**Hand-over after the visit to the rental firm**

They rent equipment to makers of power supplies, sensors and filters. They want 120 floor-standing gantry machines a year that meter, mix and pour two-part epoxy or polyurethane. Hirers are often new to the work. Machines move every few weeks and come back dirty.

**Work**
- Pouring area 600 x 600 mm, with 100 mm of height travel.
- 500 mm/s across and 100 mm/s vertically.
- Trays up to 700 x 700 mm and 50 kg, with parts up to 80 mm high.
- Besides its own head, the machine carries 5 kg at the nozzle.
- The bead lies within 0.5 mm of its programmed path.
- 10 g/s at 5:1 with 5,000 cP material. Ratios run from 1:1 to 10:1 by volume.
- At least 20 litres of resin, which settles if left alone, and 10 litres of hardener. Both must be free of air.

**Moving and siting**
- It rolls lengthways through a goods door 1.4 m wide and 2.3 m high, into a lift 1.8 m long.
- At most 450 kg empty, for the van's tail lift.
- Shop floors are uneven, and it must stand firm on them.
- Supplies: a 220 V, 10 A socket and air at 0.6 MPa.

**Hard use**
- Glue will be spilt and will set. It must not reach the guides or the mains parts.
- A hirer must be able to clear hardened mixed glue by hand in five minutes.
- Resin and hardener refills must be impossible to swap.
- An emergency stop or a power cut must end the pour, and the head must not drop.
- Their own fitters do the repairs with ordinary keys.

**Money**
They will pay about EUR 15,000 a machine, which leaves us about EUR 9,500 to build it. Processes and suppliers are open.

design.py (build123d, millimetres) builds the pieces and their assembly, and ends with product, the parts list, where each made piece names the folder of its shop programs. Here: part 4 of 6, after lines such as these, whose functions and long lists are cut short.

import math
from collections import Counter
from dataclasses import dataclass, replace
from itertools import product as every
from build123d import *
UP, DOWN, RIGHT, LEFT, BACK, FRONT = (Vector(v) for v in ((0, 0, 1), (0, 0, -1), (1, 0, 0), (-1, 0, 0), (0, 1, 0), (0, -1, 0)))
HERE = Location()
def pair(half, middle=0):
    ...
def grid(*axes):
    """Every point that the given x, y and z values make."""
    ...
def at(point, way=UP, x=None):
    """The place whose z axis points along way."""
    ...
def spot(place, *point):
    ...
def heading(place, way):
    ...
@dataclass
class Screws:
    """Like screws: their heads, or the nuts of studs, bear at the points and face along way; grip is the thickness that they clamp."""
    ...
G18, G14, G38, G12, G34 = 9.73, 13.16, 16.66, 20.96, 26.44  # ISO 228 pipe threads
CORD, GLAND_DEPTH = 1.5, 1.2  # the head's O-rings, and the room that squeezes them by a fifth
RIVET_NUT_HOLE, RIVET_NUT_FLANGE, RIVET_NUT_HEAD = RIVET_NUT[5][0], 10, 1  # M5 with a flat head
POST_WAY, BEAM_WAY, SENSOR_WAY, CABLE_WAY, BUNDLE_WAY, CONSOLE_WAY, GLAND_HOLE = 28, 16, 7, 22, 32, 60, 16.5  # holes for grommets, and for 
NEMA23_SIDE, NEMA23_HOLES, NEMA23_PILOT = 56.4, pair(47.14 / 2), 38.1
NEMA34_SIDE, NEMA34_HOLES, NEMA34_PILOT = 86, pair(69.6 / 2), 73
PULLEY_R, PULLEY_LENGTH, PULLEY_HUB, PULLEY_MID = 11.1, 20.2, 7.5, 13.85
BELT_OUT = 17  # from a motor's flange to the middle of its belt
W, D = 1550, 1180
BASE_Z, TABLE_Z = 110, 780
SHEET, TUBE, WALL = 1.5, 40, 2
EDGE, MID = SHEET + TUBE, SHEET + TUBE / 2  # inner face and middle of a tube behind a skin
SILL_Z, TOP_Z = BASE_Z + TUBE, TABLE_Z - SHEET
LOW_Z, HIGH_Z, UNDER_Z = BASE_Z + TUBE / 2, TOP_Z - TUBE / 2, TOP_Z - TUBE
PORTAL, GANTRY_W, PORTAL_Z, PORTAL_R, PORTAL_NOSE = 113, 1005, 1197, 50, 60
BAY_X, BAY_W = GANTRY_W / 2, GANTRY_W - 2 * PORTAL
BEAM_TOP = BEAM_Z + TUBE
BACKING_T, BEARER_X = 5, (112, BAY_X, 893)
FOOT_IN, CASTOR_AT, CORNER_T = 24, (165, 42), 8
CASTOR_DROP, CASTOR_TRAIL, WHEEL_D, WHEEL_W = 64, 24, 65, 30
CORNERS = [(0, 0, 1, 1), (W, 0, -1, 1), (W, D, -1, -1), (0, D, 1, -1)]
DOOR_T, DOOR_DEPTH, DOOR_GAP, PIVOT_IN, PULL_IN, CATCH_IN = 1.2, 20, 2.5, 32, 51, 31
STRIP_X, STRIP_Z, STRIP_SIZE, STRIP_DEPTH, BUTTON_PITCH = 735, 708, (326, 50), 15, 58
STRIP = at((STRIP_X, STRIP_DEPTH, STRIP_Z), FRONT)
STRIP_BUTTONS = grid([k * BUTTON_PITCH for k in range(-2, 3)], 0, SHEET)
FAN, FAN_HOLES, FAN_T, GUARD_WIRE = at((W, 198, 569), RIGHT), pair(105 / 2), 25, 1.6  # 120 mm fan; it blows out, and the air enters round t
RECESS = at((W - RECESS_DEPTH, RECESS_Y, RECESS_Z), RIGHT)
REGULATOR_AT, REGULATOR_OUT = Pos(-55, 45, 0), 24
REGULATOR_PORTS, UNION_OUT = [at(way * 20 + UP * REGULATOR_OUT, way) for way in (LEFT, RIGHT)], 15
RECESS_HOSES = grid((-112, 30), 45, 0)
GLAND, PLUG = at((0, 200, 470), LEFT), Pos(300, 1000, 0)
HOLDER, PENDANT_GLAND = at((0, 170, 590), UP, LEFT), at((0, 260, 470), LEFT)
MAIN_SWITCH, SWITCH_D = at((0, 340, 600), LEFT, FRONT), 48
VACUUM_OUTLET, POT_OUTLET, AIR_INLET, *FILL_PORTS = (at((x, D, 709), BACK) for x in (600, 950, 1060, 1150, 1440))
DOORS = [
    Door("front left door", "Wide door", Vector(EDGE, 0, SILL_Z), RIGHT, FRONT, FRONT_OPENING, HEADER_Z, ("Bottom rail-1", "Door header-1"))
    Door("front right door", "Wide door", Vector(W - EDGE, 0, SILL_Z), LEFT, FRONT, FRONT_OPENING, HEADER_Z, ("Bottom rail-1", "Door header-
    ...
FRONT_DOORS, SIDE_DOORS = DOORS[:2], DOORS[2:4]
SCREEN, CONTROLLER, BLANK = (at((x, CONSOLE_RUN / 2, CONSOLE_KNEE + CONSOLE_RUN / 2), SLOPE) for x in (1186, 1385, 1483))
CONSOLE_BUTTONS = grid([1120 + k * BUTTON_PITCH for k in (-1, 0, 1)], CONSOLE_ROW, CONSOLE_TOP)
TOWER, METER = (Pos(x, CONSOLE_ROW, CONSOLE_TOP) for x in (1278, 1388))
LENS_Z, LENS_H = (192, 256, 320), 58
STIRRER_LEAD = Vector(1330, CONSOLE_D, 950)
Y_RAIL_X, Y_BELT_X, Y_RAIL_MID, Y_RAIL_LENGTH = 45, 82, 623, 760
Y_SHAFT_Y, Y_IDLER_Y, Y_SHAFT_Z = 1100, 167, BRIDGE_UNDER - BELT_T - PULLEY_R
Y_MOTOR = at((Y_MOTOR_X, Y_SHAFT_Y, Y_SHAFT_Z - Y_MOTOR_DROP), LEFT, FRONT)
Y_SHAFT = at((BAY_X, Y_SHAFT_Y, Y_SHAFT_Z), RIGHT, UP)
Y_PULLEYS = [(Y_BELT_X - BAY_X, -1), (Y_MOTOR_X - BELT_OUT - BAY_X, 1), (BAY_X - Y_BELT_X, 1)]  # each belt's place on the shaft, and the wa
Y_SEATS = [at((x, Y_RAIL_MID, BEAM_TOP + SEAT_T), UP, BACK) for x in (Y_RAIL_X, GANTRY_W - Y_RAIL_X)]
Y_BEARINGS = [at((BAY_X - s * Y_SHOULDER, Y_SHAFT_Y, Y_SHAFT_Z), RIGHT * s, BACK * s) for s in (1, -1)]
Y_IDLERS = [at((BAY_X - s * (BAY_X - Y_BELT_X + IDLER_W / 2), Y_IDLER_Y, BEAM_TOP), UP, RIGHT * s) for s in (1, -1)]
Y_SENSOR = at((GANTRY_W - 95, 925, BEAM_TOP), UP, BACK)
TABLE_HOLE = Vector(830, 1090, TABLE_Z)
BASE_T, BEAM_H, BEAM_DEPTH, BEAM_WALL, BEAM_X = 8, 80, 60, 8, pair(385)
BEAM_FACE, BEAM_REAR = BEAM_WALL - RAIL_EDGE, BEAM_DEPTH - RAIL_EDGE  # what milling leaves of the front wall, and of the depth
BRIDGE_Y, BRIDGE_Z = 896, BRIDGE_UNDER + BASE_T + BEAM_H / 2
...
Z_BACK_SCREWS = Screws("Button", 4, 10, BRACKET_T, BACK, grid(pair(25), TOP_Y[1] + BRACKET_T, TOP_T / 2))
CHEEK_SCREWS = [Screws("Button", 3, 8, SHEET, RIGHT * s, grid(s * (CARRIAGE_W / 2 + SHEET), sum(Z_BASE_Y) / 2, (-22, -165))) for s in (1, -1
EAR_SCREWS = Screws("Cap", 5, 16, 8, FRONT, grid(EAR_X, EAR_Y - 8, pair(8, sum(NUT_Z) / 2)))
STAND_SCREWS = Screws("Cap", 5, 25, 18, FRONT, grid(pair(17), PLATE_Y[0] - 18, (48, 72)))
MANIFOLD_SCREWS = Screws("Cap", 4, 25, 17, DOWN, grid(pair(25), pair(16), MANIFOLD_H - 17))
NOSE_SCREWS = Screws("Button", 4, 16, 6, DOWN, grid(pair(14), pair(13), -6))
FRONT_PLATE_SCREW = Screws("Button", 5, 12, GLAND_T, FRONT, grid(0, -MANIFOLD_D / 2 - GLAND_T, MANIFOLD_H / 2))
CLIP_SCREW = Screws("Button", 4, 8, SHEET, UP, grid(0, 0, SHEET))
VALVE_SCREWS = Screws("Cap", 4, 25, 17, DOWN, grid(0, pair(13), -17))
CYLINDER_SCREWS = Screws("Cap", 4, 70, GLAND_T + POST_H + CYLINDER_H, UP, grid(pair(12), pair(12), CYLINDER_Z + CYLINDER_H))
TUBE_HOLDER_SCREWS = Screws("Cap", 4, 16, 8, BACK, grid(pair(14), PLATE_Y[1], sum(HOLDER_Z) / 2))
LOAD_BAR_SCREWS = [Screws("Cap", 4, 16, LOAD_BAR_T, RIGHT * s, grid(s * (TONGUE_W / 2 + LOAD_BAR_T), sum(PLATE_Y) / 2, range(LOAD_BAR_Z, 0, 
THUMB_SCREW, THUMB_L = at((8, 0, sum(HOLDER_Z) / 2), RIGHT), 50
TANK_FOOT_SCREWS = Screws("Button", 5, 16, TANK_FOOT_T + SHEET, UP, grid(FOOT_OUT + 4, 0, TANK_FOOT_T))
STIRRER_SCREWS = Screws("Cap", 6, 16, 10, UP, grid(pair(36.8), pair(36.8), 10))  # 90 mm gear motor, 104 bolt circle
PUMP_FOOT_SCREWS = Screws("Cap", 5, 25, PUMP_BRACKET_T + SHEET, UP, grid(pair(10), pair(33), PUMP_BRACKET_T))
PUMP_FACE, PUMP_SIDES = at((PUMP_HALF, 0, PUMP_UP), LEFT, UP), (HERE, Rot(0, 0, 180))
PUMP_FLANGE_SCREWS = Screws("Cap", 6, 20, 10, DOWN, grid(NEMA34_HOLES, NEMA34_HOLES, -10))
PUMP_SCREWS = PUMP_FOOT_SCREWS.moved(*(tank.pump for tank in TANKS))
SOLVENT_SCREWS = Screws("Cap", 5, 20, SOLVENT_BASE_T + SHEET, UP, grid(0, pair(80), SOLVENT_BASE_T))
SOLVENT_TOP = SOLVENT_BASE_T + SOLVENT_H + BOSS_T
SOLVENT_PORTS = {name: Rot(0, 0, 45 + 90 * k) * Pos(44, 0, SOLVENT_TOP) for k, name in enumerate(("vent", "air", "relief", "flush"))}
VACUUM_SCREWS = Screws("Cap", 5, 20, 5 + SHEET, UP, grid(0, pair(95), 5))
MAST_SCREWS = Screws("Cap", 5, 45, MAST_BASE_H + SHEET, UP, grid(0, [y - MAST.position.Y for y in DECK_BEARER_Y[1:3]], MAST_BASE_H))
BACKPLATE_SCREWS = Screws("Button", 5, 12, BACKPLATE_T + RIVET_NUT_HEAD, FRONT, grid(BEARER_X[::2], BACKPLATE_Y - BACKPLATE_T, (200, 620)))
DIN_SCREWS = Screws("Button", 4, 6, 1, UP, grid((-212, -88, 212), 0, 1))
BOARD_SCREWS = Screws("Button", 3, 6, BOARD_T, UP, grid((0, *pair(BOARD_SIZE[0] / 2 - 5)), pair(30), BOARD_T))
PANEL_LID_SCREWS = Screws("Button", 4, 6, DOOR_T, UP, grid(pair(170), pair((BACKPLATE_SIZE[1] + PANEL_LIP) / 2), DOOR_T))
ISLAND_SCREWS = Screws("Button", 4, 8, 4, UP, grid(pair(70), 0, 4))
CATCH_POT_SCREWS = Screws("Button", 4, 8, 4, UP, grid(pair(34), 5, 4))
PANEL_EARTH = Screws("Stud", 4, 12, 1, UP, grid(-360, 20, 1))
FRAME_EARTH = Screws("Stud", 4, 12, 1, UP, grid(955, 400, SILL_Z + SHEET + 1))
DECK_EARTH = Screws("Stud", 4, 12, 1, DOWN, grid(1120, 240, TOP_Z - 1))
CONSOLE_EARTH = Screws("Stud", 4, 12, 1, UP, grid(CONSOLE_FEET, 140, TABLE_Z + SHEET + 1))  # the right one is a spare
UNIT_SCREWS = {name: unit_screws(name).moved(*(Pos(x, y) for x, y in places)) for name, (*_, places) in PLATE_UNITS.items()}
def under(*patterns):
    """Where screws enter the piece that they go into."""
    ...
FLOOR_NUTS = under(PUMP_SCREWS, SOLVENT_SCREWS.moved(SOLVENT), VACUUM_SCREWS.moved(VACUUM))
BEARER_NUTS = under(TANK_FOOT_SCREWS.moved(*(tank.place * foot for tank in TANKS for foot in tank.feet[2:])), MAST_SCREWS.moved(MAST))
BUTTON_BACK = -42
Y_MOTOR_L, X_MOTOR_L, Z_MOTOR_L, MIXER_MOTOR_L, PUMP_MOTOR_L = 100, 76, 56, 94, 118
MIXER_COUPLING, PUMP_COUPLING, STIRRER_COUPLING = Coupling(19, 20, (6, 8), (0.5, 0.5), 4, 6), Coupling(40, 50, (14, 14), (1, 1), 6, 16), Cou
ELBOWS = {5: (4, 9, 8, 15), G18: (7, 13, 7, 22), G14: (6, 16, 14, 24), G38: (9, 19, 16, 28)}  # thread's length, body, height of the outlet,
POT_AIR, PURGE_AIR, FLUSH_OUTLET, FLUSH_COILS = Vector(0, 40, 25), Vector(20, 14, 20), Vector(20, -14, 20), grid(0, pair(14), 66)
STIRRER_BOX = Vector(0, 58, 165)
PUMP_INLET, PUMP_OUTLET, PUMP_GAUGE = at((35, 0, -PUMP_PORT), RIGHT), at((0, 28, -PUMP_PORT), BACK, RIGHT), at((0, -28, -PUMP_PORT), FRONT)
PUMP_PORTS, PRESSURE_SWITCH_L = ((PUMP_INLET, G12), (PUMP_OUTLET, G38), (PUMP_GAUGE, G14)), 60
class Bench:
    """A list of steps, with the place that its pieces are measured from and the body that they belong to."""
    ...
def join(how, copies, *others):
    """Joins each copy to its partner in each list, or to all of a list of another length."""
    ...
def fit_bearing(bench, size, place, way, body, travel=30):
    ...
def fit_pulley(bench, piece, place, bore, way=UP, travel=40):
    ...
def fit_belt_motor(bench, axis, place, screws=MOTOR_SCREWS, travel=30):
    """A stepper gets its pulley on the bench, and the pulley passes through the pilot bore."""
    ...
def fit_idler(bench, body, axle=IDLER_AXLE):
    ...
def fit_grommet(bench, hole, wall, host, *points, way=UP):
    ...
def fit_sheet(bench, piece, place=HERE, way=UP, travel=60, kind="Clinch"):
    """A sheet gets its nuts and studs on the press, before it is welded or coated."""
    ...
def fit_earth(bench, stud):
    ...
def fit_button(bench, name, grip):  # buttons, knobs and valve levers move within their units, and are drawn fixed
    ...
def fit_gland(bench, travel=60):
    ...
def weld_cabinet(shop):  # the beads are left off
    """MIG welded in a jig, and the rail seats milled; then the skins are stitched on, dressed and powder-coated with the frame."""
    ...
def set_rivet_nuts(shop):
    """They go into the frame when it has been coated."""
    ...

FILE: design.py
def fit_feet_and_table(shop):
    for x, y, sx, sy in CORNERS:
        place = Pos(x + sx * CASTOR_AT[0], y + sy * CASTOR_AT[1], BASE_Z - CORNER_T) * Rot(0, 0, 180)
        shop.put("Castor fork", place, way=DOWN)
        shop.also("Castor hub", place * at((CASTOR_TRAIL, 0, -CASTOR_DROP), BACK))
        shop.also("Castor tyre")
        shop.screw(CASTOR_SCREWS, place)
        foot = shop.aside(Pos(x + sx * FOOT_IN, y + sy * FOOT_IN, 0))
        foot.put("Levelling foot")
        foot.also("Foot pad")
        foot.put("Foot nut", UP * (BASE_Z - CORNER_T - 8))
        shop.mount(foot, f"foot at {x}, {y}", DOWN, 50)
    shop.put("Table backing", travel=20)
    shop.by_way_of(LEFT * GANTRY_W)
    shop.screw(BACKING_SCREWS)
    shop.put("Table", way=FRONT, travel=1200)
    shop.screw(TABLE_SCREWS)
    shop.screw(TABLE_EDGE_SCREWS)
    for place in SILLS:
        sill = shop.on(place)
        sill.put("Sill", travel=10)
        sill.by_way_of(RIGHT * 200, UP * 500)
        sill.screw(SILL_SCREWS)
        sill.by_way_of(RIGHT * 200, UP * 500)
    join("crimp", shop.put("Rivet nut", *BEARER_NUTS), [f"Deck bearer-{DECK_BEARER_Y.index(round(p.Y)) + 1}" for p in BEARER_NUTS])
    deck = shop.aside()
    fit_sheet(deck, "Deck", kind="Hardened clinch")
    fit_earth(deck, DECK_EARTH)
    shop.mount(deck, "deck")
    shop.screw(DECK_SCREWS)
    fit_grommet(shop, CABLE_WAY, SHEET + BACKING_T, "Table backing", TABLE_HOLE)
    fit_grommet(shop, CONSOLE_WAY, SHEET, "Deck", CONSOLE_HOLE)
    fit_grommet(shop, CABLE_WAY, SHEET, "Deck", *((*tank.hose_hole, TABLE_Z) for tank in TANKS))
    fit_grommet(shop, BUNDLE_WAY, SHEET, "Deck", BUNDLE_HOLE, SERVICE_HOLE)
    fit_grommet(shop, POST_WAY, TUBE, "Right beam", (CHAIN_X, MID, BEAM_TOP))
    shop.by_way_of(BACK * 100, UP * 100)
    fit_grommet(shop, POST_WAY, TUBE, "Front top rail", (CHAIN_X, MID, UNDER_Z), way=DOWN)
    shop.by_way_of(BACK * 100, DOWN * 200, FRONT * 200)


def fit_y_axis(shop):
    for place, blocks in zip(Y_SEATS, (Y_BLOCKS[:2], Y_BLOCKS[2:])):
        shop.put("Y rail", place, travel=100)
        shop.screw(Y_RAIL_SCREWS, place)
        for runner in blocks:
            shop.put("Y block", BRIDGE * runner, way=BACK, travel=140, body="bridge")
        shop.on(place).put("Y stop", *Y_STOPS, travel=100)
        shop.on(place).screw(Y_STOP_SCREWS, *Y_STOPS)
    drive = shop.aside(Y_MOTOR)
    drive.put("Y motor plate")
    fit_belt_motor(drive, "Y", HERE)
    shop.mount(drive, "Y drive", LEFT, 150)
    shop.screw(Y_PLATE_SCREWS, Y_MOTOR)
    cross = shop.aside()
    turning = cross.on(Y_SHAFT, "Y shaft")
    shaft = turning.put("Cross shaft")
    for z, way in Y_PULLEYS:
        fit_pulley(turning, "Shaft pulley", at((0, 0, z - way * PULLEY_MID), UP * way), 12, UP * way, 100)
    for k, place in enumerate(Y_BEARINGS):
        end = cross.aside(place)
        housing = end.put("Bearing block")
        outer, inner = fit_bearing(end, 6000, DOWN * 8, UP, "Y shaft")
        join("press", outer + inner, housing + shaft)
        cross.on(place).mount(end, f"bearing block {k + 1}", DOWN, 30)
    shop.mount(cross, "cross shaft")
    for k, (bearing, place) in enumerate(zip(Y_BEARINGS, Y_IDLERS)):
        shop.screw(Y_BEARING_SCREWS, bearing)
        idler = shop.aside(place)
        idler.put("Idler bracket")
        fit_idler(idler.on(Y_IDLER_AT), f"Y idler {k + 1}")
        shop.mount(idler, f"idler bracket {k + 1}")
        shop.on(place).put("Washer", *(p + DOWN for p in Y_IDLER_SCREWS.points), travel=100)
        shop.screw(Y_IDLER_SCREWS, place)
    for x in (Y_BELT_X, GANTRY_W - Y_BELT_X):
        shop.wind("Y belt", at((x, Y_IDLER_Y, Y_SHAFT_Z), RIGHT))
    shop.wind("Y motor belt", Y_MOTOR * at((0, 0, BELT_OUT), UP, BACK))
    shop.put("Home switch", Y_SENSOR, travel=100)
    shop.screw(SENSOR_SCREWS, Y_SENSOR)

def fit_bridge(shop):
    bridge = shop.aside(BRIDGE, "bridge")
    axis = bridge.aside()
    axis.put("Bridge beam")
    for z, place in zip(X_RAIL_Z, X_RAILS):
        axis.put("X rail", place, way=FRONT)
        axis.screw(X_RAIL_SCREWS, place)
        for x in X_BLOCK_X[::-1]:
            axis.put("X block", at((HEAD_X - BAY_X + x, 0, z), FRONT), way=LEFT, travel=260, body="carriage")
    axis.put("Home switch", X_SENSOR, way=FRONT)
    axis.screw(SENSOR_SCREWS, X_SENSOR)
    axis.put("Idler nut", RIGHT * X_IDLER_X, way=LEFT)
    fit_idler(axis.on(X_IDLER_AT), "X idler", X_IDLER_AXLE)
    axis.put("X motor plate", X_MOTOR, way=RIGHT)
    fit_belt_motor(axis, "X", X_MOTOR * Rot(0, 0, 180), X_MOTOR_SCREWS, 80)
    axis.wind("X belt", at((X_IDLER_X, X_MOTOR_Y - BELT_OUT, 0), FRONT))
    carriage = axis.on(BRIDGE.inverse() * CARRIAGE * SADDLE, "carriage")
    carriage.put("Belt jaw", way=FRONT)  # it is clamped on the belt in the open, and the saddle comes over it
    carriage.put("Belt jaw plate", way=FRONT)
    carriage.screw(JAW_PLATE_SCREWS)
    saddle = carriage.aside()
    plate = saddle.put("Saddle")
    join("press", saddle.on(SADDLE.inverse()).put("Dowel", *(p + DOWN * DOWEL_IN for p in DOWELS)), plate)
    carriage.mount(saddle, "saddle", FRONT)
    carriage.screw(X_BLOCK_SCREWS, *X_BLOCKS)
    carriage.screw(JAW_SCREWS)
    axis.put("Buffer post", *BUFFER_POSTS, way=FRONT)
    axis.screw(BUFFER_POST_SCREW, *BUFFER_POSTS)
    for points, way in X_BUFFERS:
        axis.put("Buffer", *(at(p, way) for p in points), way=way, travel=10)
        axis.by_way_of(FRONT * 50)
    bridge.put("Bridge base")
    bridge.mount(axis, "X guide")
    bridge.screw(BEAM_SCREWS)
    for points, way in Y_BUFFERS:
        bridge.put("Buffer", *(at(p, way) for p in points), way=way)
    bridge.put("Cover post", COVER_POST)
    bridge.screw(POST_SCREWS, COVER_POST)
    shop.mount(bridge, "bridge")
    bridge = shop.on(BRIDGE, "bridge")
    bridge.screw(Y_BLOCK_SCREWS, *Y_BLOCKS)
    bridge.put("Clamp washer", *(p + DOWN * Y_CLAMP_WASHER_T for p in Y_CLAMP_SCREWS.moved(*Y_CLAMPS).points))
    bridge.put("Y belt clamp", *Y_CLAMPS, way=FRONT, travel=150)
    bridge.screw(Y_CLAMP_SCREWS, *Y_CLAMPS)
    for x, y, wall, way in zip(X_SENSOR_WAY, (0, BEAM_REAR), (BEAM_FACE, BEAM_WALL), (FRONT, BACK)):
        fit_grommet(bridge, BEAM_WAY, wall, "Bridge beam", (x, y, 0), way=way)
    bridge.put("Cover spacer", *(Vector(p.X, p.Y, BEAM_H / 2) for p in TOP_COVER_SCREWS.points + TOW_SCREWS.points))
    fit_sheet(bridge, "Bridge top cover", travel=100)
    bridge.screw(TOP_COVER_SCREWS)
    fit_grommet(bridge, CABLE_WAY, SHEET, "Bridge top cover", COVER_HOLE)
    bridge.put("Bridge front cover", way=FRONT)
    bridge.put("Bridge end cover", way=FRONT)
    bridge.screw(FRONT_COVER_SCREW, *BUFFER_POSTS)
    bridge.screw(SEAM_SCREWS, COVER_POST)


def fit_z_unit(shop):
    carriage = shop.on(CARRIAGE, "carriage")
    unit = carriage.aside()
    unit.put("Z base")
    unit.put("Z rail", Z_RAIL, way=FRONT)
    unit.screw(Z_RAIL_SCREWS, Z_RAIL)
    unit.put("Home switch", Z_SENSOR, way=FRONT)
    unit.screw(SENSOR_SCREWS, Z_SENSOR)
    head = unit.on(body="head")
    for place in Z_BLOCKS[::-1]:
        head.put("Z block", place, way=DOWN, travel=100)
    head.put("Z slide", way=FRONT)
    head.screw(Z_BLOCK_SCREWS, *Z_BLOCKS)
    head.put("Nut block", way=FRONT)
    head.screw(NUT_BLOCK_SCREWS)
    head.put("Ball nut", travel=200)
    head.also("Ball screw", body="Z screw")
    head.screw(BALL_NUT_SCREWS)
    top = unit.aside()
    plate = top.put("Carriage top")
    for z in (Z_SHOULDER, Z_SHOULDER + Z_BEARING_W):
        join("press", fit_bearing(top, 7000, UP * z, UP, "Z screw")[0], plate)  # the lock nut clamps the inner rings
    top.put("Bearing retainer", UP * Z_PAIR_TOP)
    top.screw(RETAINER_SCREWS)
    join("glue", top.put("Z pad", Vector(-30, SLIDE_Y[0] + 4, 0), way=DOWN), plate)
    unit.mount(top, "carriage top")
    unit.screw(Z_BASE_SCREWS)
    unit.put("Lock nut", UP * Z_PAIR_TOP, body="Z screw")
    foot = unit.aside(Pos(0, 0, -Z_BASE_H))
    plate = foot.put("Z foot")
    join("press", fit_bearing(foot, 608, DOWN * Z_FOOT_T, DOWN, "Z screw")[0], plate)  # the screw floats in this one
    join("glue", foot.put("Z pad", at((-30, SLIDE_Y[0] + 4, 0), DOWN)), plate)
    unit.mount(foot, "Z foot", DOWN, 30)
    unit.screw(Z_FOOT_SCREWS)
    unit.put("E clip", DOWN * (Z_BASE_H + Z_FOOT_T + 0.78), way=LEFT, travel=60, body="Z screw")
    carriage.mount(unit, "Z unit", travel=250)
    carriage.screw(SADDLE_SCREWS)
    fit_pulley(carriage.on(body="Z screw"), "Motor pulley", at((0, 0, Z_PLATE_TOP - BELT_OUT + PULLEY_MID), DOWN), 8)
    carriage.put("Z standoff", *(Vector(p.X, p.Y, TOP_T) for p in Z_PLATE_SCREWS.points))
    fit_grommet(carriage, SENSOR_WAY, TOP_T, "Carriage top", Z_SENSOR_HOLE)
    carriage.put("Z motor plate")
    fit_grommet(carriage, SENSOR_WAY, Z_PLATE_T, "Z motor plate", Z_SENSOR_HOLE + UP * (Z_PLATE_TOP - TOP_T))
    carriage.screw(Z_PLATE_SCREWS)
    fit_belt_motor(carriage, "Z", Z_MOTOR * Rot(0, 0, -90))
    carriage.wind("Z belt", at((0, 0, Z_PLATE_TOP - BELT_OUT), UP, BACK))
    carriage.put("Brake", UP * Z_PLATE_TOP)
    carriage.also("Brake disc", body="Z screw")
    carriage.screw(BRAKE_SCREWS)
    carriage.put("Z back", way=BACK)
    carriage.screw(Z_BACK_SCREWS)
    cover = carriage.aside()
    hood = cover.put("Z hood")
    for way in (LEFT, RIGHT):
        join("weld", cover.put("Z cheek", way * ((CARRIAGE_W + SHEET) / 2), way=way), hood)
    carriage.mount(cover, "Z cover", travel=350)
    for screws in CHEEK_SCREWS:
        carriage.screw(screws)


def valve_ports(side):
    """The glue elbow and the two air elbows of a valve, in the head's frame: each outlet points along its x."""
    glue = at(side * (VALVE_X + VALVE_W / 2) + UP * (MANIFOLD_H + INLET_Z), side, heading(INLET_LEAN, UP))
    air = [at(side * (VALVE_X + CYLINDER_W / 2) + UP * (MANIFOLD_H + CYLINDER_Z + z), side, heading(Rot(lean, 0, 0), UP)) for z, lean in zip(CYLINDER_PORTS, (35, 0))]
    return glue, *air


SOLVENT_ELBOW = at(SOLVENT_PORT, BACK, UP)


def fit_head(shop):
    head = shop.on(HEAD, "head")
    head.put("Head plate", way=FRONT)
    shop.on(CARRIAGE, "head").screw(EAR_SCREWS)
    head.put("Hose clip", *HOSE_CLIPS, way=FRONT)
    head.screw(CLIP_SCREW, *HOSE_CLIPS)
    valve = head.aside()
    valve.put("Manifold")
    for way in (LEFT, RIGHT):
        valve.screw(Screws("Set", PLUG_D, PLUG_D, 0, way, [way * (MANIFOLD_W / 2) + UP * PASSAGE_Z]))  # these plugs, and all pipe threads, are set in sealant
    valve.put("Front plate", way=FRONT)
    valve.screw(FRONT_PLATE_SCREW)
    valve.put("Flush check valve", SOLVENT_ELBOW, way=BACK)
    for name, side, place in zip("AB", (LEFT, RIGHT), VALVES):
        one, needle = valve.aside(place), f"needle {name}"
        body = one.put("Valve body")
        join("press", one.put("Rod seal", UP * (VALVE_H - 5)), body)
        one.put("Gland plate", UP * VALVE_H)
        one.put("Valve post", *(Vector(p.X, p.Y, VALVE_H + GLAND_T) for p in CYLINDER_SCREWS.points))
        actuator = one.aside()
        actuator.put("Valve cylinder", UP * CYLINDER_Z)
        actuator.also("Cylinder rod", body=needle)
        actuator.put("Valve needle", way=DOWN, body=needle)
        one.mount(actuator, f"actuator {name}")
        one.screw(CYLINDER_SCREWS)
        ring = one.aside()
        ring.put("Valve seat")
        ring.put("Seat O ring", UP * (sum(SEAT_GROOVE) / 2), travel=10)
        one.mount(ring, f"seat {name}", DOWN, 20)
        one.put("O ring", UP * (GLAND_DEPTH / 2), way=DOWN)
        valve.mount(one, f"valve {name}")
        valve.screw(VALVE_SCREWS, place)
        glue, *air = valve_ports(side)
        valve.put("Glue elbow", glue, way=side)
        branch = heading(INLET_LEAN, FRONT)  # the cocks are swivelled to the front, which keeps the whole X travel
        valve.also("Bleed cock", at(glue.position + side * ELBOWS[G18][2] + branch * 6, branch, heading(INLET_LEAN, UP)))
        valve.also("Bleed cock lever")
        valve.also("Bleed spout")
        valve.put("Air elbow", *air, way=side)
    spindle = head.aside()
    cartridge = spindle.put("Bearing sleeve")
    upper = fit_bearing(spindle, 626, UP * SPINDLE_BEARINGS[1], DOWN, "mixer")
    spindle.put("Bearing spacer", UP * (SPINDLE_BEARINGS[0] + 6), way=DOWN, body="mixer")
    lower = fit_bearing(spindle, 626, UP * SPINDLE_BEARINGS[0], DOWN, "mixer")
    join("press", lower[0] + upper[0], cartridge)  # each by its outer ring, the lower with a stepped mandrel that stops on the sleeve's end
    join("glue", lower[1] + upper[1], spindle.put("Mixer shaft", Rot(0, 0, -90), travel=90, body="mixer"))  # retaining compound
    stand = head.aside()
    join("press", cartridge, stand.put("Motor stand"))
    stand.mount(spindle, "mixer spindle", travel=150)  # through the motor's pilot bore, with a tube that bears on the sleeve
    head.mount(stand, "motor stand", FRONT)
    head.screw(STAND_SCREWS)
    turning = head.on(Rot(0, 0, -90), "mixer")
    turning.put("Mixer coupling", UP * MIXER_COUPLING_Z, travel=40)
    head.put("Mixer motor", MIXER_MOTOR)
    turning.also("Mixer motor shaft", at((0, 0, STAND_TOP), DOWN))
    head.screw(MOTOR_SCREWS, at((0, 0, STAND_TOP), DOWN))
    turning.screw(MIXER_COUPLING.set_screws, Pos(0, 0, MIXER_COUPLING_Z))
    head.mount(valve, "valve block", DOWN, 220)
    head.screw(MANIFOLD_SCREWS)
    head.by_way_of(DOWN * 60, FRONT * D)
    nose = head.aside()
    join("press", nose.put("Mixer nose"), nose.put("Mixer seal", UP * NOSE_END, way=DOWN))
    nose.put("Nose O ring", UP * (sum(BELL_GROOVE) / 2), way=DOWN, travel=10)
    nose.put("Port O ring", *grid(OUTLETS, 0, NOSE_RECESS - GLAND_DEPTH / 2), travel=10)
    head.mount(nose, "nose", DOWN, 60)
    head.screw(NOSE_SCREWS)
    head.by_way_of(DOWN * 60, FRONT * D)
    head.put("Mixing tube", way=DOWN, travel=22)
    turning.also("Mixing element", HERE)  # the flat drives it, and the tube shuts it in
    head.put("Tube nut", way=DOWN, travel=160)
    head.put("Tube holder", way=DOWN, travel=40)
    head.screw(TUBE_HOLDER_SCREWS)
    head.by_way_of(RIGHT * 150, FRONT * D)
    head.put("Nozzle", way=DOWN, travel=10)
    head.put("Thumb screw", THUMB_SCREW, way=RIGHT, travel=20)
    head.by_way_of(FRONT * D)
    for side, place, screws in zip((RIGHT, LEFT), LOAD_BARS, LOAD_BAR_SCREWS):
        head.put("Load bar", place, way=side, travel=80)
        head.by_way_of(FRONT * D)
        head.screw(screws)
        head.by_way_of(FRONT * D)
    head.put("Air tee", *AIR_TEES)  # they hang in their hoses, and are counted with the head


def fit_panes(shop):
    for pane, studs in (("Left pane", LEFT_PANE_STUDS), ("Right pane", RIGHT_PANE_STUDS), ("Rear pane", REAR_PANE_STUDS)):
        shop.put(pane, way=studs.way, travel=150)
        shop.by_way_of(FRONT * D)
        shop.put("Flange nut M4", *(at(p, studs.way) for p in studs.points), way=studs.way, travel=150)
        shop.by_way_of(FRONT * D)
    shop.put("Motor box", way=LEFT, travel=300)
    shop.by_way_of(UP * 5, FRONT * D)
    shop.screw(BOX_SCREWS)
    shop.put("Shaft cover", way=FRONT, travel=D)
    shop.screw(SHAFT_COVER_SCREWS)


def fit_covers(shop):
    shop.put("Left beam cover", travel=120)
    fit_sheet(shop, "Right beam cover", travel=120)
    bridge = shop.on(BRIDGE, "bridge")
    bridge.put("Tow bracket")
    bridge.screw(TOW_SCREWS)
    for name, chain, lies_on, towed_by in (("Y", Y_CHAIN, "frame", "bridge"), ("X", X_CHAIN, "bridge", "carriage")):
        shop.put(f"{name} chain run", chain.place, way=RIGHT if name == "Y" else BACK, body=lies_on)
        shop.also(f"{name} chain loop", body=towed_by)
        shop.screw(chain.fixed, body=lies_on)
        shop.screw(chain.towed, body=towed_by)
    for screws in (*BEAM_COVER_SCREWS, LEDGE_SCREWS):
        shop.screw(screws)


def fit_pumps(shop):
    join("crimp", shop.put("Rivet nut", *FLOOR_NUTS), ["Pump rail-1"] * len(PUMP_SCREWS.points) + ["Floor rail-2"] * 2 + ["Floor rail-1"] * 2)
    shop.by_way_of(LEFT * 50, UP * 700)
    for tank, door in zip(TANKS, SIDE_DOORS):
        rotor, sideways = f"pump {tank.name}", Rot(90, 0, 0)  # the set screws face the bracket's open end
        motor = PUMP_SIDES[1] * PUMP_FACE
        turning = Pos(0, 0, PUMP_UP) * sideways * Pos(0, 0, -PUMP_UP)
        middle = turning * PUMP_FACE * Pos(0, 0, PUMP_HALF)
        bay = shop.aside(tank.pump)
        bay.put("Pump bracket")
        bay.put("Pump motor", motor, way=LEFT)
        bay.also("Pump motor shaft", turning * motor, body=rotor)
        bay.screw(PUMP_FLANGE_SCREWS, motor)
        bay.put("Pump coupling", middle, way=RIGHT, travel=80, body=rotor)
        bay.put(f"Gear pump {tank.name}", PUMP_FACE, way=RIGHT)
        bay.also(f"Gear pump {tank.name} shaft", turning * PUMP_FACE, body=rotor)
        bay.screw(PUMP_FLANGE_SCREWS, PUMP_FACE)
        bay.screw(PUMP_COUPLING.set_screws, middle, body=rotor)
        bay.put("Hose barb", PUMP_FACE * PUMP_INLET)
        bay.put("Pump elbow", PUMP_FACE * PUMP_OUTLET, way=BACK)
        bay.put("Pressure switch", PUMP_FACE * PUMP_GAUGE, way=FRONT)
        shop.mount(bay, f"pump set {tank.name}", travel=700)
        shop.screw(PUMP_FOOT_SCREWS, tank.pump)
        to_door = door.jamb + door.toward * (door.opening / 2) - tank.pump.position  # each pump has a tray of its own, which slides out at its side door
        join("rests", shop.put("Drip tray", tank.pump * Pos(PUMP_HALF + 1 + TRAY_SIZE[0] / 2, 0, 0), way=BACK, travel=to_door.Y), ["Floor-1"])
        shop.by_way_of(RIGHT * 400)


def lid_port(tank, name, up=0):
    return Pos(*tank.ports[name], LID_TOP + up)


TANK_OUTLET = at((0, 0, TANK_Z[0] - TANK_BOTTOM_T - BOSS_T), DOWN)


def fit_tank(shop, tank):
    name, deck = tank.name, shop.on(tank.place)
    vessel = deck.aside()  # TIG welded
    shell = vessel.put(f"Shell {name}")
    bottom = vessel.put(f"Bottom {name}", UP * TANK_Z[0], way=DOWN)
    band = vessel.put(f"Band {name}", UP * (LID_Z - FLANGE_T - BAND_H))
    join("weld", bottom + band + vessel.put(f"Flange {name}", UP * (LID_Z - FLANGE_T)), shell)
    join("weld", vessel.put("Outlet boss", TANK_OUTLET.position, way=DOWN), bottom)
    lugs = [vessel.on(place).put("Swing lug", *grid(0, pair((FORK_W - LUG_T) / 2), 0), way=RIGHT) for place in tank.swings]
    join("weld", sum(lugs + [vessel.on(place).put("Tank foot", way=RIGHT) for place in tank.feet], []), shell)
    for place in tank.swings:  # the bolts swing out when their nuts are slack, but are drawn fixed
        fork = vessel.on(place)
        fork.put("Swing bolt", way=RIGHT)
        fork.put("Swing pin", at(FRONT * (FORK_W / 2), BACK), way=FRONT, travel=32)
        fork.put("E clip", at(BACK * (FORK_W / 2 + 0.52), BACK, LEFT), way=RIGHT, travel=15)
    deck.mount(vessel, f"tank {name}", travel=350)
    deck.screw(replace(TANK_FOOT_SCREWS, length=8), *tank.feet[:2])
    deck.screw(TANK_FOOT_SCREWS, *tank.feet[2:])
    deck.put("Outlet valve", TANK_OUTLET, way=DOWN, travel=15)
    deck.also("Outlet valve lever")
    lid = deck.aside()
    plate = lid.put(f"Lid {name}", UP * LID_Z)
    if tank is TANK_A:
        top = lid.on(Pos(0, 0, LID_TOP + STIRRER_PAD_T))
        pad = join("weld", top.put("Stirrer pad"), plate)
        for place in (Pos(0, 0, -1 - 2 * STIRRER_SEAL_H), at(DOWN, DOWN)):
            join("press", top.put("Stirrer seal", place), pad)
        top.put("Stirrer motor")
        top.also("Stirrer motor shaft", at((0, 0, 0), DOWN), body="stirrer")
        top.screw(STIRRER_SCREWS)
        turning = lid.on(body="stirrer")
        turning.put("Stirrer coupling", UP * STIRRER_JOINT, way=DOWN)
        paddle = turning.aside()
        shaft = paddle.put("Stirrer shaft")
        join("weld", paddle.put("Paddle", Vector(5.5, 0, STIRRER_END), way=RIGHT), shaft)
        lid.mount(paddle, "paddle", DOWN, 30)
        turning.screw(STIRRER_COUPLING.set_screws, Pos(0, 0, STIRRER_JOINT))
    lid.put("Float switch", lid_port(tank, "float", -LID_T), way=DOWN, travel=20)
    lid.put("Fill valve", lid_port(tank, "fill") * Rot(0, 0, -120))
    lid.also("Fill valve lever")
    lid.put("Riser", lid_port(tank, "relief"), lid_port(tank, "air"))
    lid.put("Relief valve", lid_port(tank, "relief", RISER_H) * Rot(0, 0, 40))
    lid.also("Relief knob")
    lid.put("Tank elbow", lid_port(tank, "air", RISER_H) * Rot(0, 0, tank.air_turn))
    vent = RISER_H * (tank is TANK_B)
    if vent:
        lid.put("Riser", lid_port(tank, "vent"))
    lid.put("Vent valve", lid_port(tank, "vent", vent) * Rot(0, 0, -60))
    lid.also("Vent valve lever")
    deck.put(f"Gasket {name}", UP * (LID_Z - GASKET_DEPTH / 2))
    deck.mount(lid, f"lid {name}", travel=450)
    deck.put("Lid nut", *(place * Pos(0, 0, LID_TOP - SWING_Z) for place in tank.swings))


def fit_air(shop):
    pot = shop.aside(SOLVENT)
    base = pot.put("Solvent base")
    shell = join("weld", pot.put("Solvent shell", UP * SOLVENT_BASE_T), base)
    cover = pot.aside()
    top = cover.put("Solvent top", UP * (SOLVENT_BASE_T + SOLVENT_H))
    join("weld", cover.put("Dip pipe", spot(SOLVENT_PORTS["flush"], 0, 0, -BOSS_T), way=DOWN) + shell, top)
    pot.mount(cover, "solvent top", travel=300)
    pot.put("Filler plug", UP * SOLVENT_TOP)
    pot.put("Pot regulator", SOLVENT_PORTS["air"])
    pot.put("Pot relief valve", SOLVENT_PORTS["relief"] * Rot(0, 0, 180))
    pot.also("Pot relief knob")
    pot.put("Vent valve", SOLVENT_PORTS["vent"] * Rot(0, 0, -45))
    pot.also("Vent valve lever")
    pot.put("Flush valve", SOLVENT_PORTS["flush"])
    shop.mount(pot, "solvent pot", BACK, 350)
    shop.screw(SOLVENT_SCREWS, SOLVENT)
    shop.by_way_of(UP * 380, BACK * 400)
    shop.put("Vacuum pump", VACUUM, way=BACK, travel=450)
    shop.also("Vacuum trap", VACUUM * TRAP)
    shop.screw(VACUUM_SCREWS, VACUUM)
    shop.by_way_of(UP * 200, BACK * 450)
    plate = shop.on(VALVE_PLATE)
    for names, place, screws in ((["Valve island"], VALVE_ISLAND, ISLAND_SCREWS), *((["Catch pot", "Catch pot bowl"], pot, CATCH_POT_SCREWS) for pot in CATCH_POTS)):
        plate.step(UP, 100)
        for name in names:
            plate.also(name, place)
        plate.by_way_of(LEFT * 400)
        plate.screw(screws, place)
        plate.by_way_of(UP * 100, LEFT * 400)
    fit_grommet(shop.on(RECESS), BEAM_WAY, SHEET, "Air recess", *RECESS_HOSES)
    recess = shop.on(RECESS * REGULATOR_AT)
    unit = recess.aside()
    unit.put("Regulator")
    unit.also("Regulator bowl")
    unit.also("Gauge dial")
    for port in REGULATOR_PORTS:
        unit.on(port).put("Air union")
    recess.mount(unit, "air unit")
    recess.screw(REGULATOR_SCREWS)
    for piece, place in zip(("Bulkhead", "Hardener bulkhead", "Air inlet", "Exhaust outlet", "Exhaust outlet"), (*FILL_PORTS, AIR_INLET, VACUUM_OUTLET, POT_OUTLET)):
        shop.on(place).put(piece)
        shop.on(place).put("Ring nut M22", DOWN * (SHEET + 4), way=DOWN)
    mast = shop.on(MAST)
    mast.put("Mast base")
    mast.screw(MAST_SCREWS)
    join("press", mast.put("Mast", travel=750), mast.put("Mast cap", UP * (MAST_TOP - TABLE_Z)))
    mast.screw(Screws("Set", 5, 5, 0, RIGHT, grid(MAST_D / 2 + 5, 0, MAST_BASE_H / 2)))
    join("tie", mast.wind("Cable tie", *grid(0, 0, TIE_Z), how="tied"), ["Mast-1"])


def rail_place(name):
    return DIN_RAIL * Pos(RAIL_UNITS[name][0], 0, DIN_H)


STRIP_ROW = ("Selector", "Green button", "Stop button", "Yellow button", "Green button")

def fit_electrics(shop):
    join("crimp", shop.put("Rivet nut", *(at(p, FRONT) for p in under(BACKPLATE_SCREWS)), way=FRONT), ["Upright-1"] * 2 + ["Upright-2"] * 2)
    panel = shop.aside(PANEL)
    plate = fit_sheet(panel, "Backplate")
    join("press", panel.on(BOARD).put("Board standoff", *(Vector(p.X, p.Y, -BACKPLATE_T) for p in BOARD_SCREWS.points), way=DOWN), plate)
    rail = panel.put("DIN rail", DIN_RAIL)
    panel.screw(DIN_SCREWS, DIN_RAIL)
    for name, (*_, places) in PLATE_UNITS.items():
        panel.put(name, *(Pos(x, y) for x, y in places))
        panel.screw(UNIT_SCREWS[name])
    panel.put("Output board", BOARD * Pos(0, 0, BOARD_STANDOFF))
    panel.screw(BOARD_SCREWS, BOARD * Pos(0, 0, BOARD_STANDOFF))
    fit_grommet(panel, BUNDLE_WAY, BACKPLATE_T, "Backplate", *PANEL_WAYS, way=RIGHT)
    for place in PANEL_GLANDS:
        fit_gland(panel.on(place), 12)
        panel.by_way_of(UP * PANEL_DEPTH)
    fit_earth(panel, PANEL_EARTH)
    shop.mount(panel, "backplate", FRONT, 4)
    shop.by_way_of(RIGHT * W)  # through the near side door
    shop.screw(BACKPLATE_SCREWS)
    for name in RAIL_UNITS:
        join("snap", shop.on(PANEL).put(name, rail_place(name)), rail)
        shop.by_way_of(FRONT * 100, DOWN * 150, FRONT * BACKPLATE_Y)
    for place, inward in zip(PANEL_LIDS, (RIGHT, LEFT)):
        shop.on(PANEL).put("Panel lid", place, travel=2)
        shop.by_way_of(RIGHT * W)
        shop.on(PANEL).screw(PANEL_LID_SCREWS, place)
        shop.by_way_of(FRONT * 10, inward * 100, UP * 700)
    fit_earth(shop, FRAME_EARTH)
    shop.on(MAIN_SWITCH).put("Main switch", travel=80)
    shop.on(MAIN_SWITCH).also("Main switch knob", HERE)
    shop.screw(SWITCH_SCREWS, MAIN_SWITCH)
    for place in (GLAND, PENDANT_GLAND):
        fit_gland(shop.on(place))
    shop.put("Mains plug", PLUG, way=BACK, travel=250)
    shop.put("Pendant holder", HOLDER, way=LEFT)
    shop.screw(HOLDER_SCREWS, HOLDER)
    join("rests", shop.put("Pendant", HOLDER), ["Pendant holder-1"])
    fan = shop.on(FAN)
    fan.put("Fan", way=DOWN)
    fan.put("Fan guard")
    fan.screw(FAN_SCREWS)
    fan.put("Serrated nut M4", *(at(p + DOWN * FAN_T, DOWN) for p in under(FAN_SCREWS)), way=DOWN)
    strip = shop.on(STRIP)
    strip.put("Button strip")
    strip.screw(STRIP_SCREWS)
    for name, point in zip(STRIP_ROW, STRIP_BUTTONS):
        fit_button(strip.on(Pos(point)), name, 2 * SHEET)


def fit_console(shop):
    console = shop.aside()
    shell = fit_sheet(console, "Console shell")
    join("weld", fit_sheet(console, "Console left side", way=LEFT, travel=80) + fit_sheet(console, "Console right side", way=RIGHT, travel=80), shell)
    fit_earth(console, CONSOLE_EARTH)
    screen = console.on(SCREEN)
    screen.put("Touchscreen")
    screen.also("Screen glass")
    screen.put("Screen clamp", *SCREEN_CLAMPS, way=DOWN, travel=35)
    screen.screw(SCREEN_CLAMP_SCREWS, *SCREEN_CLAMPS)
    controller = console.on(CONTROLLER)
    controller.put("Speed controller", travel=100)
    controller.also("Controller knobs")
    controller.screw(CONTROLLER_SCREWS)
    join("snap", console.put("Panel meter", METER), shell)
    for name, point in zip(("Green button", "Stop button", "Green button"), CONSOLE_BUTTONS):
        fit_button(console.on(Pos(point)), name, SHEET)
    tower = console.on(TOWER)
    tower.put("Signal tower")
    for colour, z in zip(("Green", "Amber", "Red"), LENS_Z):
        tower.also(f"{colour} lens", UP * z)
    tower.screw(TOWER_SCREWS)
    back = console.aside()
    back.put("Console back")
    fit_gland(back.on(at(STIRRER_LEAD, BACK)))
    console.mount(back, "console back", BACK)
    console.screw(CONSOLE_BACK_SCREWS)
    shop.mount(console, "console")
    shop.screw(CONSOLE_SCREWS)
    shop.by_way_of(DOWN * 300, FRONT * 300)


def hang_doors(shop):
    for door in DOORS:
        shop.put("Door catch", door.catch, travel=30)
        shop.screw(CATCH_SCREWS, door.catch)
        for (point, way), rail in zip(door.pivots, door.rails):
            join("crimp", shop.put("Rivet nut", at(point, way), way=way, travel=20), [rail])
        shop.put("Door washer", door.pivot + UP * RIVET_NUT_HEAD, travel=10)
        middle = door.jamb + door.toward * (door.opening / 2) + UP * ((door.top - SILL_Z) / 2)
        leaf, pull = shop.on(at(middle, -door.outward, door.toward), door.name), RIGHT * (door.opening / 2 - DOOR_GAP - PULL_IN)
        sheet = leaf.put(door.piece, way=DOWN)
        for point, way in door.pivots:  # they are screwed in with the door open
            place, to_pull = at(point + way * RIVET_NUT_HEAD, way), door.toward * (door.opening - 2 * DOOR_GAP - PIVOT_IN - PULL_IN)
            way_in = (way * (middle.Z - SILL_Z - 20), to_pull, door.outward * 60)
            shop.put("Door pivot", place, way=way, travel=20)
            shop.by_way_of(*way_in)
            shop.screw(PIVOT_SCREW, place)
            shop.by_way_of(*way_in)
        join("snap", leaf.put("Door pull", at(pull, DOWN), way=DOWN), sheet)


def build():
    shop = Bench()
    for stage in (weld_cabinet, set_rivet_nuts, fit_electrics, fit_pumps, fit_feet_and_table, fit_y_axis, fit_panes, fit_bridge, fit_z_unit, fit_head, fit_covers, fit_air):
        stage(shop)
    for tank in TANKS:
        fit_tank(shop, tank)
    fit_console(shop)
    hang_doors(shop)


# ==== Cables and hoses

POWER, SIGNAL, TRAILING, EARTH = "black rubber", "grey plastic", "#e0702a plastic", "#8ab82a plastic"
HOSE, AIR, BRAID = "#e4e4e0 plastic", "black plastic", "#b9c2c6 plastic"
LANES, LOOM_Z = (-245, -89, 95, 245), 14.5  # the looms run between the rows of the backplate
SIDE_LANES, TRUNK_X, TRUNK_Z = (-388, 305), 975, 695


def lead(d, finish, *way):
    """A cable with rounded corners. A name in its way changes the body that carries it, and an Axis is a point with its direction."""
    body, corners, through = "frame", [], []
    for item in way:
        if isinstance(item, str):
            body = item
        else:
            corners.append((body, item.position, item.direction) if isinstance(item, Axis) else (body, Vector(item), None))
    legs = [b[1] - a[1] for a, b in zip(corners, corners[1:])]
    for k, (body, point, direction) in enumerate(corners):
        before, after = legs[max(k - 1, 0)], legs[min(k, len(legs) - 1)]
        if direction is not None or before.get_angle(after) < 1:
            through.append([body, point, direction or after.normalized()])
            continue
        room = min(before.length / (1.05 if k == 1 else 2.05), after.length / (1.05 if k == len(legs) - 1 else 2.05))
        back = min(5 * d * math.tan(math.radians(before.get_angle(after) / 2)), room)
        through += [[body, point + leg.normalized() * step, leg.normalized()] for leg, step in ((before, -back), (after, back))]
    return {"d": d, "finish": finish, "through": through}


def way_out(place, *points):
    return [spot(place, *p) for p in points]


class Terminals:
    """Hands out the next free terminal on the top (1) or the bottom (-1) of a unit, with the way from there to its loom."""

    def __init__(self):
        self.used = []

    def __call__(self, name, side, copy=0):
        k, count = self.used.count((name, side, copy)), len(self.used)
        self.used.append((name, side, copy))
        along, z = 7 * ((k + 1) // 2) * (-1) ** k, LOOM_Z + 3.5 * (count % 3 - 1)
        if name in RAIL_UNITS:
            middle, h = rail_place(name).position, RAIL_UNITS[name][2]
        elif name in PLATE_UNITS:
            middle, h = Vector(PLATE_UNITS[name][3][copy]), PLATE_UNITS[name][1]
        else:
            middle, h = BOARD.position, 2 * BOARD_ROW
            along, z = (BOARD_OUTPUTS if side < 0 else BOARD_INPUTS)[k], BOARD_STANDOFF + BOARD_T + 3
        end = middle + Vector(along, side * h / 2, z)
        lane = min((y for y in LANES if (y - end.Y) * side > 0), key=lambda y: abs(y - end.Y))
        return way_out(PANEL, tuple(end), (end.X, lane + 3 * (count // 3 % 3 - 1), end.Z))


def link(d, finish, start, end):
    """A wire from one unit of the backplate to another."""
    a, b = start[-1], end[-1]
    x = BAY_X + SIDE_LANES[a.X + b.X > 2 * BAY_X]
    round_the_row = [(x, a.Y, a.Z), (x, b.Y, b.Z)] if abs(a.Z - b.Z) > 20 else []
    return lead(d, finish, *start, *round_the_row, *end[::-1])


def trunk(start, x=TRUNK_X, z=TRUNK_Z):
    """From a terminal along its loom, out through that loom's grommet, and there to the height z."""
    _, lane, high = spot(PANEL.inverse(), start[-1])
    middle, way = min(zip(LANES, PANEL_WAYS), key=lambda loom: abs(loom[0] - lane))
    hole = spot(PANEL, way + Vector(0, 2 * (lane - middle), high - LOOM_Z - DIN_H / 2))
    out = [*start, spot(PANEL, way.X - 90, lane, high), hole + LEFT * 30]
    return [*out, (x, hole.Y, hole.Z) if abs(z - hole.Z) > 50 else hole + RIGHT * 15, (x, hole.Y, z)]


def to_gland(start, k):
    """From a terminal along its loom, and out through a gland in the left wall."""
    return [*start, *way_out(PANEL * PANEL_GLANDS[k], (0, 0, -25), (0, 0, 50))]


def panel_wiring(end):
    wires = [link(6, POWER, end("Breaker", -1), end("Terminal row", -1))]
    wires += [link(6, POWER, end("Terminal row", -1), end(*unit)) for unit in (("Contactor", -1), ("Logic supply", 1))]
    wires += [link(6, POWER, end("Contactor", -1), end(*unit)) for unit in (("Drive supply", 1), ("Vacuum relay", -1))]
    wires += [link(5, POWER, end("Logic supply", 1), end("Terminal row", -1))]
    for name, source, count in (("Axis driver", "Motion card", 3), ("Pump driver", "PLC", 2), ("Mixer driver", "PLC", 1)):
        for k in range(count):
            wires += [link(5, POWER, end("Drive supply", 1), end(name, -1, k)), link(4, SIGNAL, end(source, -1), end(name, 1, k))]
    wires += [link(4, POWER, end("Terminal row", side), end(name, side)) for name, side in (("Safety relay", -1), ("PLC", 1), ("Motion card", 1))]
    wires += [link(4, SIGNAL, end(a, 1), end(b, 1)) for a, b in (("Safety relay", "Contactor"), ("Safety relay", "Output board"), ("PLC", "Motion card"), ("PLC", "Output board"), ("PLC", "Vacuum relay"))]
    wires += [link(4, SIGNAL, end("Safety relay", 1), end(name, 1)) for name in ("PLC", "Motion card")]  # both are told of a stop
    wires += [link(4, SIGNAL, end("Axis driver", 1, 2), end("PLC", -1))]  # the Z driver's ready signal, which the brake waits for
    return wires


def earth_wires(end):
    def lug(stud, out):
        return way_out(at(under(stud)[0], stud.way), (0, out, 3), (0, 22, 3))

    frame, deck, console = lug(FRAME_EARTH, 64), lug(DECK_EARTH, 60), lug(CONSOLE_EARTH, 50)
    ways = [
        [*trunk(end("Terminal row", -1), frame[0].X, frame[0].Z), frame[1]],
        [*trunk(end("Terminal row", -1), TRUNK_X - 24), (TRUNK_X - 24, deck[0].Y, TRUNK_Z), (deck[0].X, deck[0].Y, TRUNK_Z), *deck],
        [*trunk(end("Terminal row", -1), TRUNK_X - 29), (TRUNK_X - 29, CONSOLE_HOLE.Y, TRUNK_Z), (CONSOLE_HOLE.X, CONSOLE_HOLE.Y, TRUNK_Z), CONSOLE_HOLE + UP * 50, *console],
    ]
    return [link(3.5, EARTH, end("Terminal row", -1), lug(PANEL_EARTH.moved(PANEL), 75)[::-1])] + [lead(3.5, EARTH, *way) for way in ways]


def through_chain(chain, side, lies_on, towed_by):
    place = chain.place * Pos(0, side, 0)
    loop = [((0, 0, CHAIN_LOW), RIGHT), ((CHAIN_R, 0, CHAIN_LOW + CHAIN_R), UP), ((0, 0, CHAIN_HIGH), LEFT), ((-chain.upper, 0, CHAIN_HIGH), LEFT)]
    return [lies_on, spot(place, -chain.lying, 0, CHAIN_LOW), towed_by, *(Axis(spot(place, *p), heading(place, way)) for p, way in loop)]


def axis_cables(end):
    high = PORTAL_Z + CHAIN_HIGH

    def to_bridge(start, dx):
        """Up the right front post, through the Y chain and round the tow bracket."""
        x, turn = CHAIN_X + dx, BRIDGE_Y - 40 - dx
        post = [(x + 40, 300, TRUNK_Z), (x, 200, TRUNK_Z), (x, MID, TRUNK_Z), (x, MID, BEAM_TOP + 32), (x, CHAIN_RISE_Y, BEAM_TOP + 32), (x, CHAIN_RISE_Y, PORTAL_Z + CHAIN_LOW)]
        return [*trunk(start, x + 40), *post, *through_chain(Y_CHAIN, -dx, "frame", "bridge"), (x, turn, high), (CHAIN_X - 52 - dx / 2, turn, high - dx)]

    def to_carriage(start, dx, dy, x):
        y, low = X_CHAIN.place.position.Y + dy, X_CHAIN.place.position.Z + CHAIN_LOW
        drop = [(CHAIN_X - 52 - dx / 2, y, high - dx), (CHAIN_X - 75, y, low)]
        return [*to_bridge(start, dx), *drop, *through_chain(X_CHAIN, -dy, "bridge", "carriage"), (HEAD_X + x, y, low + 2 * CHAIN_R)]

    def to_motor_box(start, dy):
        return [*trunk(start, TRUNK_X + dy), (TRUNK_X + dy, TABLE_HOLE.Y + dy, TRUNK_Z), (TABLE_HOLE.X, TABLE_HOLE.Y + dy, TRUNK_Z)]

    hole_x, hole_y, plug, sensor = COVER_HOLE.X, COVER_HOLE.Y, NEMA23_SIDE / 2 + 3, spot(Y_SENSOR, 12, 0, 5)
    near, far = X_SENSOR_WAY
    return [
        lead(6, POWER, *to_bridge(end("Axis driver", -1, 0), 8.4), *way_out(BRIDGE, (hole_x, hole_y, 85), (hole_x, hole_y, plug), (X_MOTOR_X + 4, X_MOTOR_Y + X_MOTOR_L - 3, plug))),
        lead(3, SIGNAL, *to_bridge(end("Motion card", -1), 3.7), *way_out(BRIDGE, (hole_x + 5, hole_y + 5, 95), (hole_x + 5, hole_y + 5, 0), (far, hole_y + 5, 0), (far, BEAM_DEPTH / 2, 0), (near, BEAM_DEPTH / 2, 0), (near, -5, 0)), spot(BRIDGE * X_SENSOR, 12, 0, 5)),
        lead(6, POWER, *to_carriage(end("Axis driver", -1, 2), -1, -5, plug), spot(CARRIAGE, plug, Z_MOTOR_Y + 7, Z_PLATE_TOP + Z_MOTOR_L - 7)),
        lead(4, POWER, *to_carriage(end("Output board", -1), -6.2, 1, 38), *way_out(CARRIAGE, (38, 130, 100), (38, 60, 64), (11, 20.2, 64))),
        lead(3, SIGNAL, *to_carriage(end("Motion card", -1), -9.9, 5.5, 44), *way_out(CARRIAGE, (44, 110, 100), (Z_SENSOR_HOLE.X, Z_SENSOR_HOLE.Y, 85)), spot(CARRIAGE * Z_SENSOR, 12, 0, 6)),
        lead(6, POWER, *to_motor_box(end("Axis driver", -1, 1), 3), TABLE_HOLE + Vector(0, 3, 100), *way_out(Y_MOTOR, (0, -140, 9 - Y_MOTOR_L), (0, -plug - 3, 9 - Y_MOTOR_L))),
        lead(3, SIGNAL, *to_motor_box(end("Motion card", -1), -5), (TABLE_HOLE.X, Y_SHAFT_Y - 25, sensor.Z), (sensor.X, Y_SHAFT_Y - 25, sensor.Z), sensor),
    ]


def control_cables(end):
    wires = []
    for k, (name, point) in enumerate(zip(STRIP_ROW, STRIP_BUTTONS)):
        start = end("Safety relay" if name in ("Stop button", "Yellow button") else "PLC", 1)  # the yellow button resets the relay
        back, x, y = spot(STRIP, point + UP * BUTTON_BACK), TRUNK_X + 20 - 5 * k, 130 - 5 * k
        wires.append(lead(4, SIGNAL, *trunk(start, x, STRIP_Z), (x, y, STRIP_Z), (back.X, y, STRIP_Z), back))
    console = [(5, SIGNAL, ("PLC", -1), SCREEN, -30), (5, SIGNAL, ("PLC", -1), TOWER, 0), (4, SIGNAL, ("PLC", -1), METER, -55), (6, POWER, ("Contactor", -1), CONTROLLER * Pos(0, -20), -85)]
    console += [(4, SIGNAL, (name, -1), Pos(point), BUTTON_BACK) for name, point in zip(("PLC", "Safety relay", "PLC"), CONSOLE_BUTTONS)]
    for k, (d, finish, source, place, depth) in enumerate(console):
        hole, x = spot(Location(CONSOLE_HOLE, (0, 0, 180 - 50 * k)), 18, 0, 0), TRUNK_X - 18 + 6 * k
        riser = [(x, hole.Y, TRUNK_Z), (hole.X, hole.Y, TRUNK_Z), hole + UP * 30]
        wires.append(lead(d, finish, *trunk(end(*source), x), *riser, *way_out(place, (0, 0, depth - 45), (0, 0, depth))))
    box = spot(TANK_A.place * Pos(0, 0, LID_TOP + STIRRER_PAD_T), STIRRER_BOX)
    wires.append(lead(6, POWER, *way_out(CONTROLLER, (0, 20, -85), (0, 20, -120)), STIRRER_LEAD + FRONT * 45, STIRRER_LEAD + BACK * 60, *way_out(TANK_A.place, (-58, -52, LID_TOP + 25), (-58, STIRRER_BOX.Y, LID_TOP + 40), (0, STIRRER_BOX.Y, LID_TOP + 40)), box))
    loop = [*way_out(PENDANT_GLAND, (0, 0, -75), (0, 0, 48), (0, 280, 48)), *way_out(HOLDER, (25, 0, -400), (25, 0, SHEET))]  # it lets the pendant be taken up
    wires.append(lead(5, TRAILING, *to_gland(end("Motion card", -1), 0), *loop))
    return wires


def valve_cables(end):
    coils = [spot(VALVE_PLATE * VALVE_ISLAND, p) for p in ISLAND_COILS] + [spot(SOLVENT * SOLVENT_PORTS["flush"], p) for p in FLUSH_COILS]
    wires = []
    for k, coil in enumerate(coils):
        x, z = TRUNK_X + 30 - 4 * k, 605
        wires.append(lead(4, SIGNAL, *trunk(end("Output board", -1), x, z), (x, coil.Y, z), (coil.X, coil.Y, z), coil))
    return wires


def supply_cables(end):
    below, above = (way_out(MAIN_SWITCH, (0, s * 75, -45), (0, s * SWITCH_D / 2, -45)) for s in (-1, 1))
    floor = [Axis((-45, 60, 330), (0, -1, -2.5)), Axis((-40, 0, 150), (0.2, -0.2, -1)), Axis((30, -8, 46), (1, 0.3, -0.1)), Axis((90, 70, 36), (0, 1, -0.2)), (90, 200, 10)]
    wires = [
        lead(8, TRAILING, *below[::-1], *way_out(GLAND, (0, 0, -50), (0, 0, 60)), *floor, *way_out(PLUG, (0, -200, 10), (0, -45, 10))),
        lead(6, POWER, *to_gland(end("Breaker", 1), 1), *above),
        lead(4, POWER, *trunk(end("Terminal row", 1), TRUNK_X + 25), (TRUNK_X + 25, FAN.position.Y, TRUNK_Z), *way_out(FAN, (0, 0, -150), (0, 0, -FAN_T - SHEET))),
        lead(6, POWER, *trunk(end("Vacuum relay", -1), TRUNK_X - 25, 300), (TRUNK_X - 25, 700, 300), *way_out(VACUUM, (0, -200, 58), (0, -80, 58))),
    ]
    for k, tank in enumerate(TANKS):
        plug = way_out(tank.pump * PUMP_SIDES[1] * PUMP_FACE, *((0, -NEMA34_SIDE / 2 - out, 9 - PUMP_MOTOR_L) for out in (90, 6)))
        wires.append(lead(8, POWER, *trunk(end("Pump driver", -1, k), TRUNK_X + 10 * k, plug[0].Z + 20 * k), (TRUNK_X + 10 * k, plug[0].Y, plug[0].Z), *plug))
        hole, top = SERVICE_HOLE + Vector(7, 8 * k - 4), spot(tank.place * lid_port(tank, "float"), 0, 0, 4)
        way = [(TRUNK_X + 30, hole.Y, TRUNK_Z), (hole.X, hole.Y, TRUNK_Z), hole + UP * 150, (top.X - 60 * (1 - k), top.Y - 70 * k, top.Z + 35), top + UP * 35, top]
        wires.append(lead(4.5, SIGNAL, *trunk(end("PLC", -1), TRUNK_X + 30), *way))
        switch = way_out(tank.pump * PUMP_FACE * PUMP_GAUGE, (110, 0, PRESSURE_SWITCH_L + 40), (0, 0, PRESSURE_SWITCH_L + 40), (0, 0, PRESSURE_SWITCH_L))
        wires.append(lead(4, SIGNAL, *trunk(end("PLC", -1), TRUNK_X + 20, switch[0].Z), (TRUNK_X + 20, switch[0].Y, switch[0].Z), *switch))
    return wires


def mouth(place, thread, out):
    """A point before an elbow's outlet, and the outlet."""
    _, _, high, reach = ELBOWS[thread]
    return way_out(place, (reach + out, 0, high), (reach, 0, high))


def on_arch(x, z, angle, out=0, back=0):
    """A point of the hose bundle, which has turned by angle from straight up."""
    place = Location((x, BUNDLE_Y, z), (0, -angle, 0))
    return Axis(spot(place, out, back, 0), heading(place, UP))


def up_the_mast(run):
    """Where the bundle is at that length above the foot of its arch, and how far it has turned."""
    turn = max(run, 0) / ARCH_R
    return BUNDLE_X - ARCH_R * (1 - math.cos(turn)), ARCH_Z + min(run, 0) + ARCH_R * math.sin(turn), math.degrees(turn)


def from_island(port):
    """Down from a port of the valve island, and round the front edge of its plate."""
    k, (x, y, z) = list(ISLAND_PORTS).index(port), VALVE_ISLAND.position + ISLAND_PORTS[port]
    low, edge = y - 85 + 7 * k, VALVE_PLATE_SIZE[0] / 2 + 45
    return way_out(VALVE_PLATE, (x, y, z), (x, low, z), (edge, low, z))


def spiral(centres):
    """The wrap round the bundle, a quarter turn from each (x, z, angle) to the next."""
    turns = [on_arch(*p, WRAP_R * math.cos(k * math.pi / 2), WRAP_R * math.sin(k * math.pi / 2)).position for k, p in enumerate(centres)]
    return [Axis(b, c - a) for a, b, c in zip(turns, turns[1:], turns[2:])]


def head_hoses(end):
    """The clips on the head plate take the bundle's pull. 1265 of hose A lie between its clip and the top tie; with bends of R100 the front left corner takes 1225."""
    def bundle(out, back, level):
        foot = BUNDLE_HOLE + Vector(out, back)
        fixed = [on_arch(*up_the_mast(run), out, back) for run in (WRAP_FROM - ARCH_Z, 0, ARCH_R * math.pi / 4, ARCH_R * math.pi / 2)]
        return [(foot.X, foot.Y, level), Axis(foot + UP * 40, UP), *fixed, "head", *(on_arch(*p, out, back) for p in ARCH_END)]

    hoses = []
    for tank, side, clip in zip(TANKS, (LEFT, RIGHT), HOSE_CLIPS):  # the resin runs in braided PTFE hose of 8 mm bore
        glue, *air = (HEAD * port for port in valve_ports(side))
        pump = mouth(tank.pump * PUMP_FACE * PUMP_OUTLET, G38, 170)[::-1]
        held = [Axis(spot(HEAD * clip, CLIP_EYE + BACK * (side.X * y)), heading(clip, FRONT * side.X)) for y in (6, -6)]
        hoses.append(lead(10, HOSE, *pump, *bundle(-5.2 * side.X, 3.5, pump[1].Z), *held, *mouth(glue, G18, 45)))
        for port, tee in zip(air, AIR_TEES):
            hoses.append(lead(4, AIR, "head", *(spot(HEAD, tee + side * k * TEE_REACH) for k in (1, 2)), spot(HEAD, 72 * side.X, tee.Y, 190), *mouth(port, 5, 20)))
    for tee, port in zip(AIR_TEES, ("open", "shut")):
        start = from_island(port)
        hoses.append(lead(4, AIR, *start, (MAST.position.X, start[-1].Y, start[-1].Z), *bundle(-tee.X, -4, start[-1].Z), Axis(spot(HEAD, tee + UP * TEE_REACH), DOWN)))
    solvent = [spot(SOLVENT * SOLVENT_PORTS["flush"], FLUSH_OUTLET + RIGHT * out) for out in (0, 60)]
    hoses.append(lead(4, HOSE, *solvent, *bundle(0, 9, solvent[1].Z), spot(HEAD, -33, 22, 215), *mouth(HEAD * SOLVENT_ELBOW, 5, 40)))
    face = -NEMA23_SIDE / 2 - 4
    plug = way_out(HEAD, (4, -3, 240), (48, face, 200), (48, face, 140), (0, face, 140), (0, face, STAND_TOP + MIXER_MOTOR_L - 15))
    hoses.append(lead(7, POWER, *trunk(end("Mixer driver", -1), TRUNK_X + 45, 600), *bundle(0, -4.5, 600), *plug))
    steps = range(int((ARCH_Z - WRAP_FROM + ARCH_R * math.pi / 2) / WRAP_PITCH * 4))
    on_mast = spiral(up_the_mast(WRAP_FROM - ARCH_Z + k * WRAP_PITCH / 4) for k in steps)
    on_head = spiral([a + (b - a) * k / 5 for a, b in zip(*ARCH_END)] for k in range(-2, 7))
    return hoses + [lead(4, HOSE, *on_mast), lead(4, HOSE, "head", *on_head)]  # the wrap is left off the span that flexes
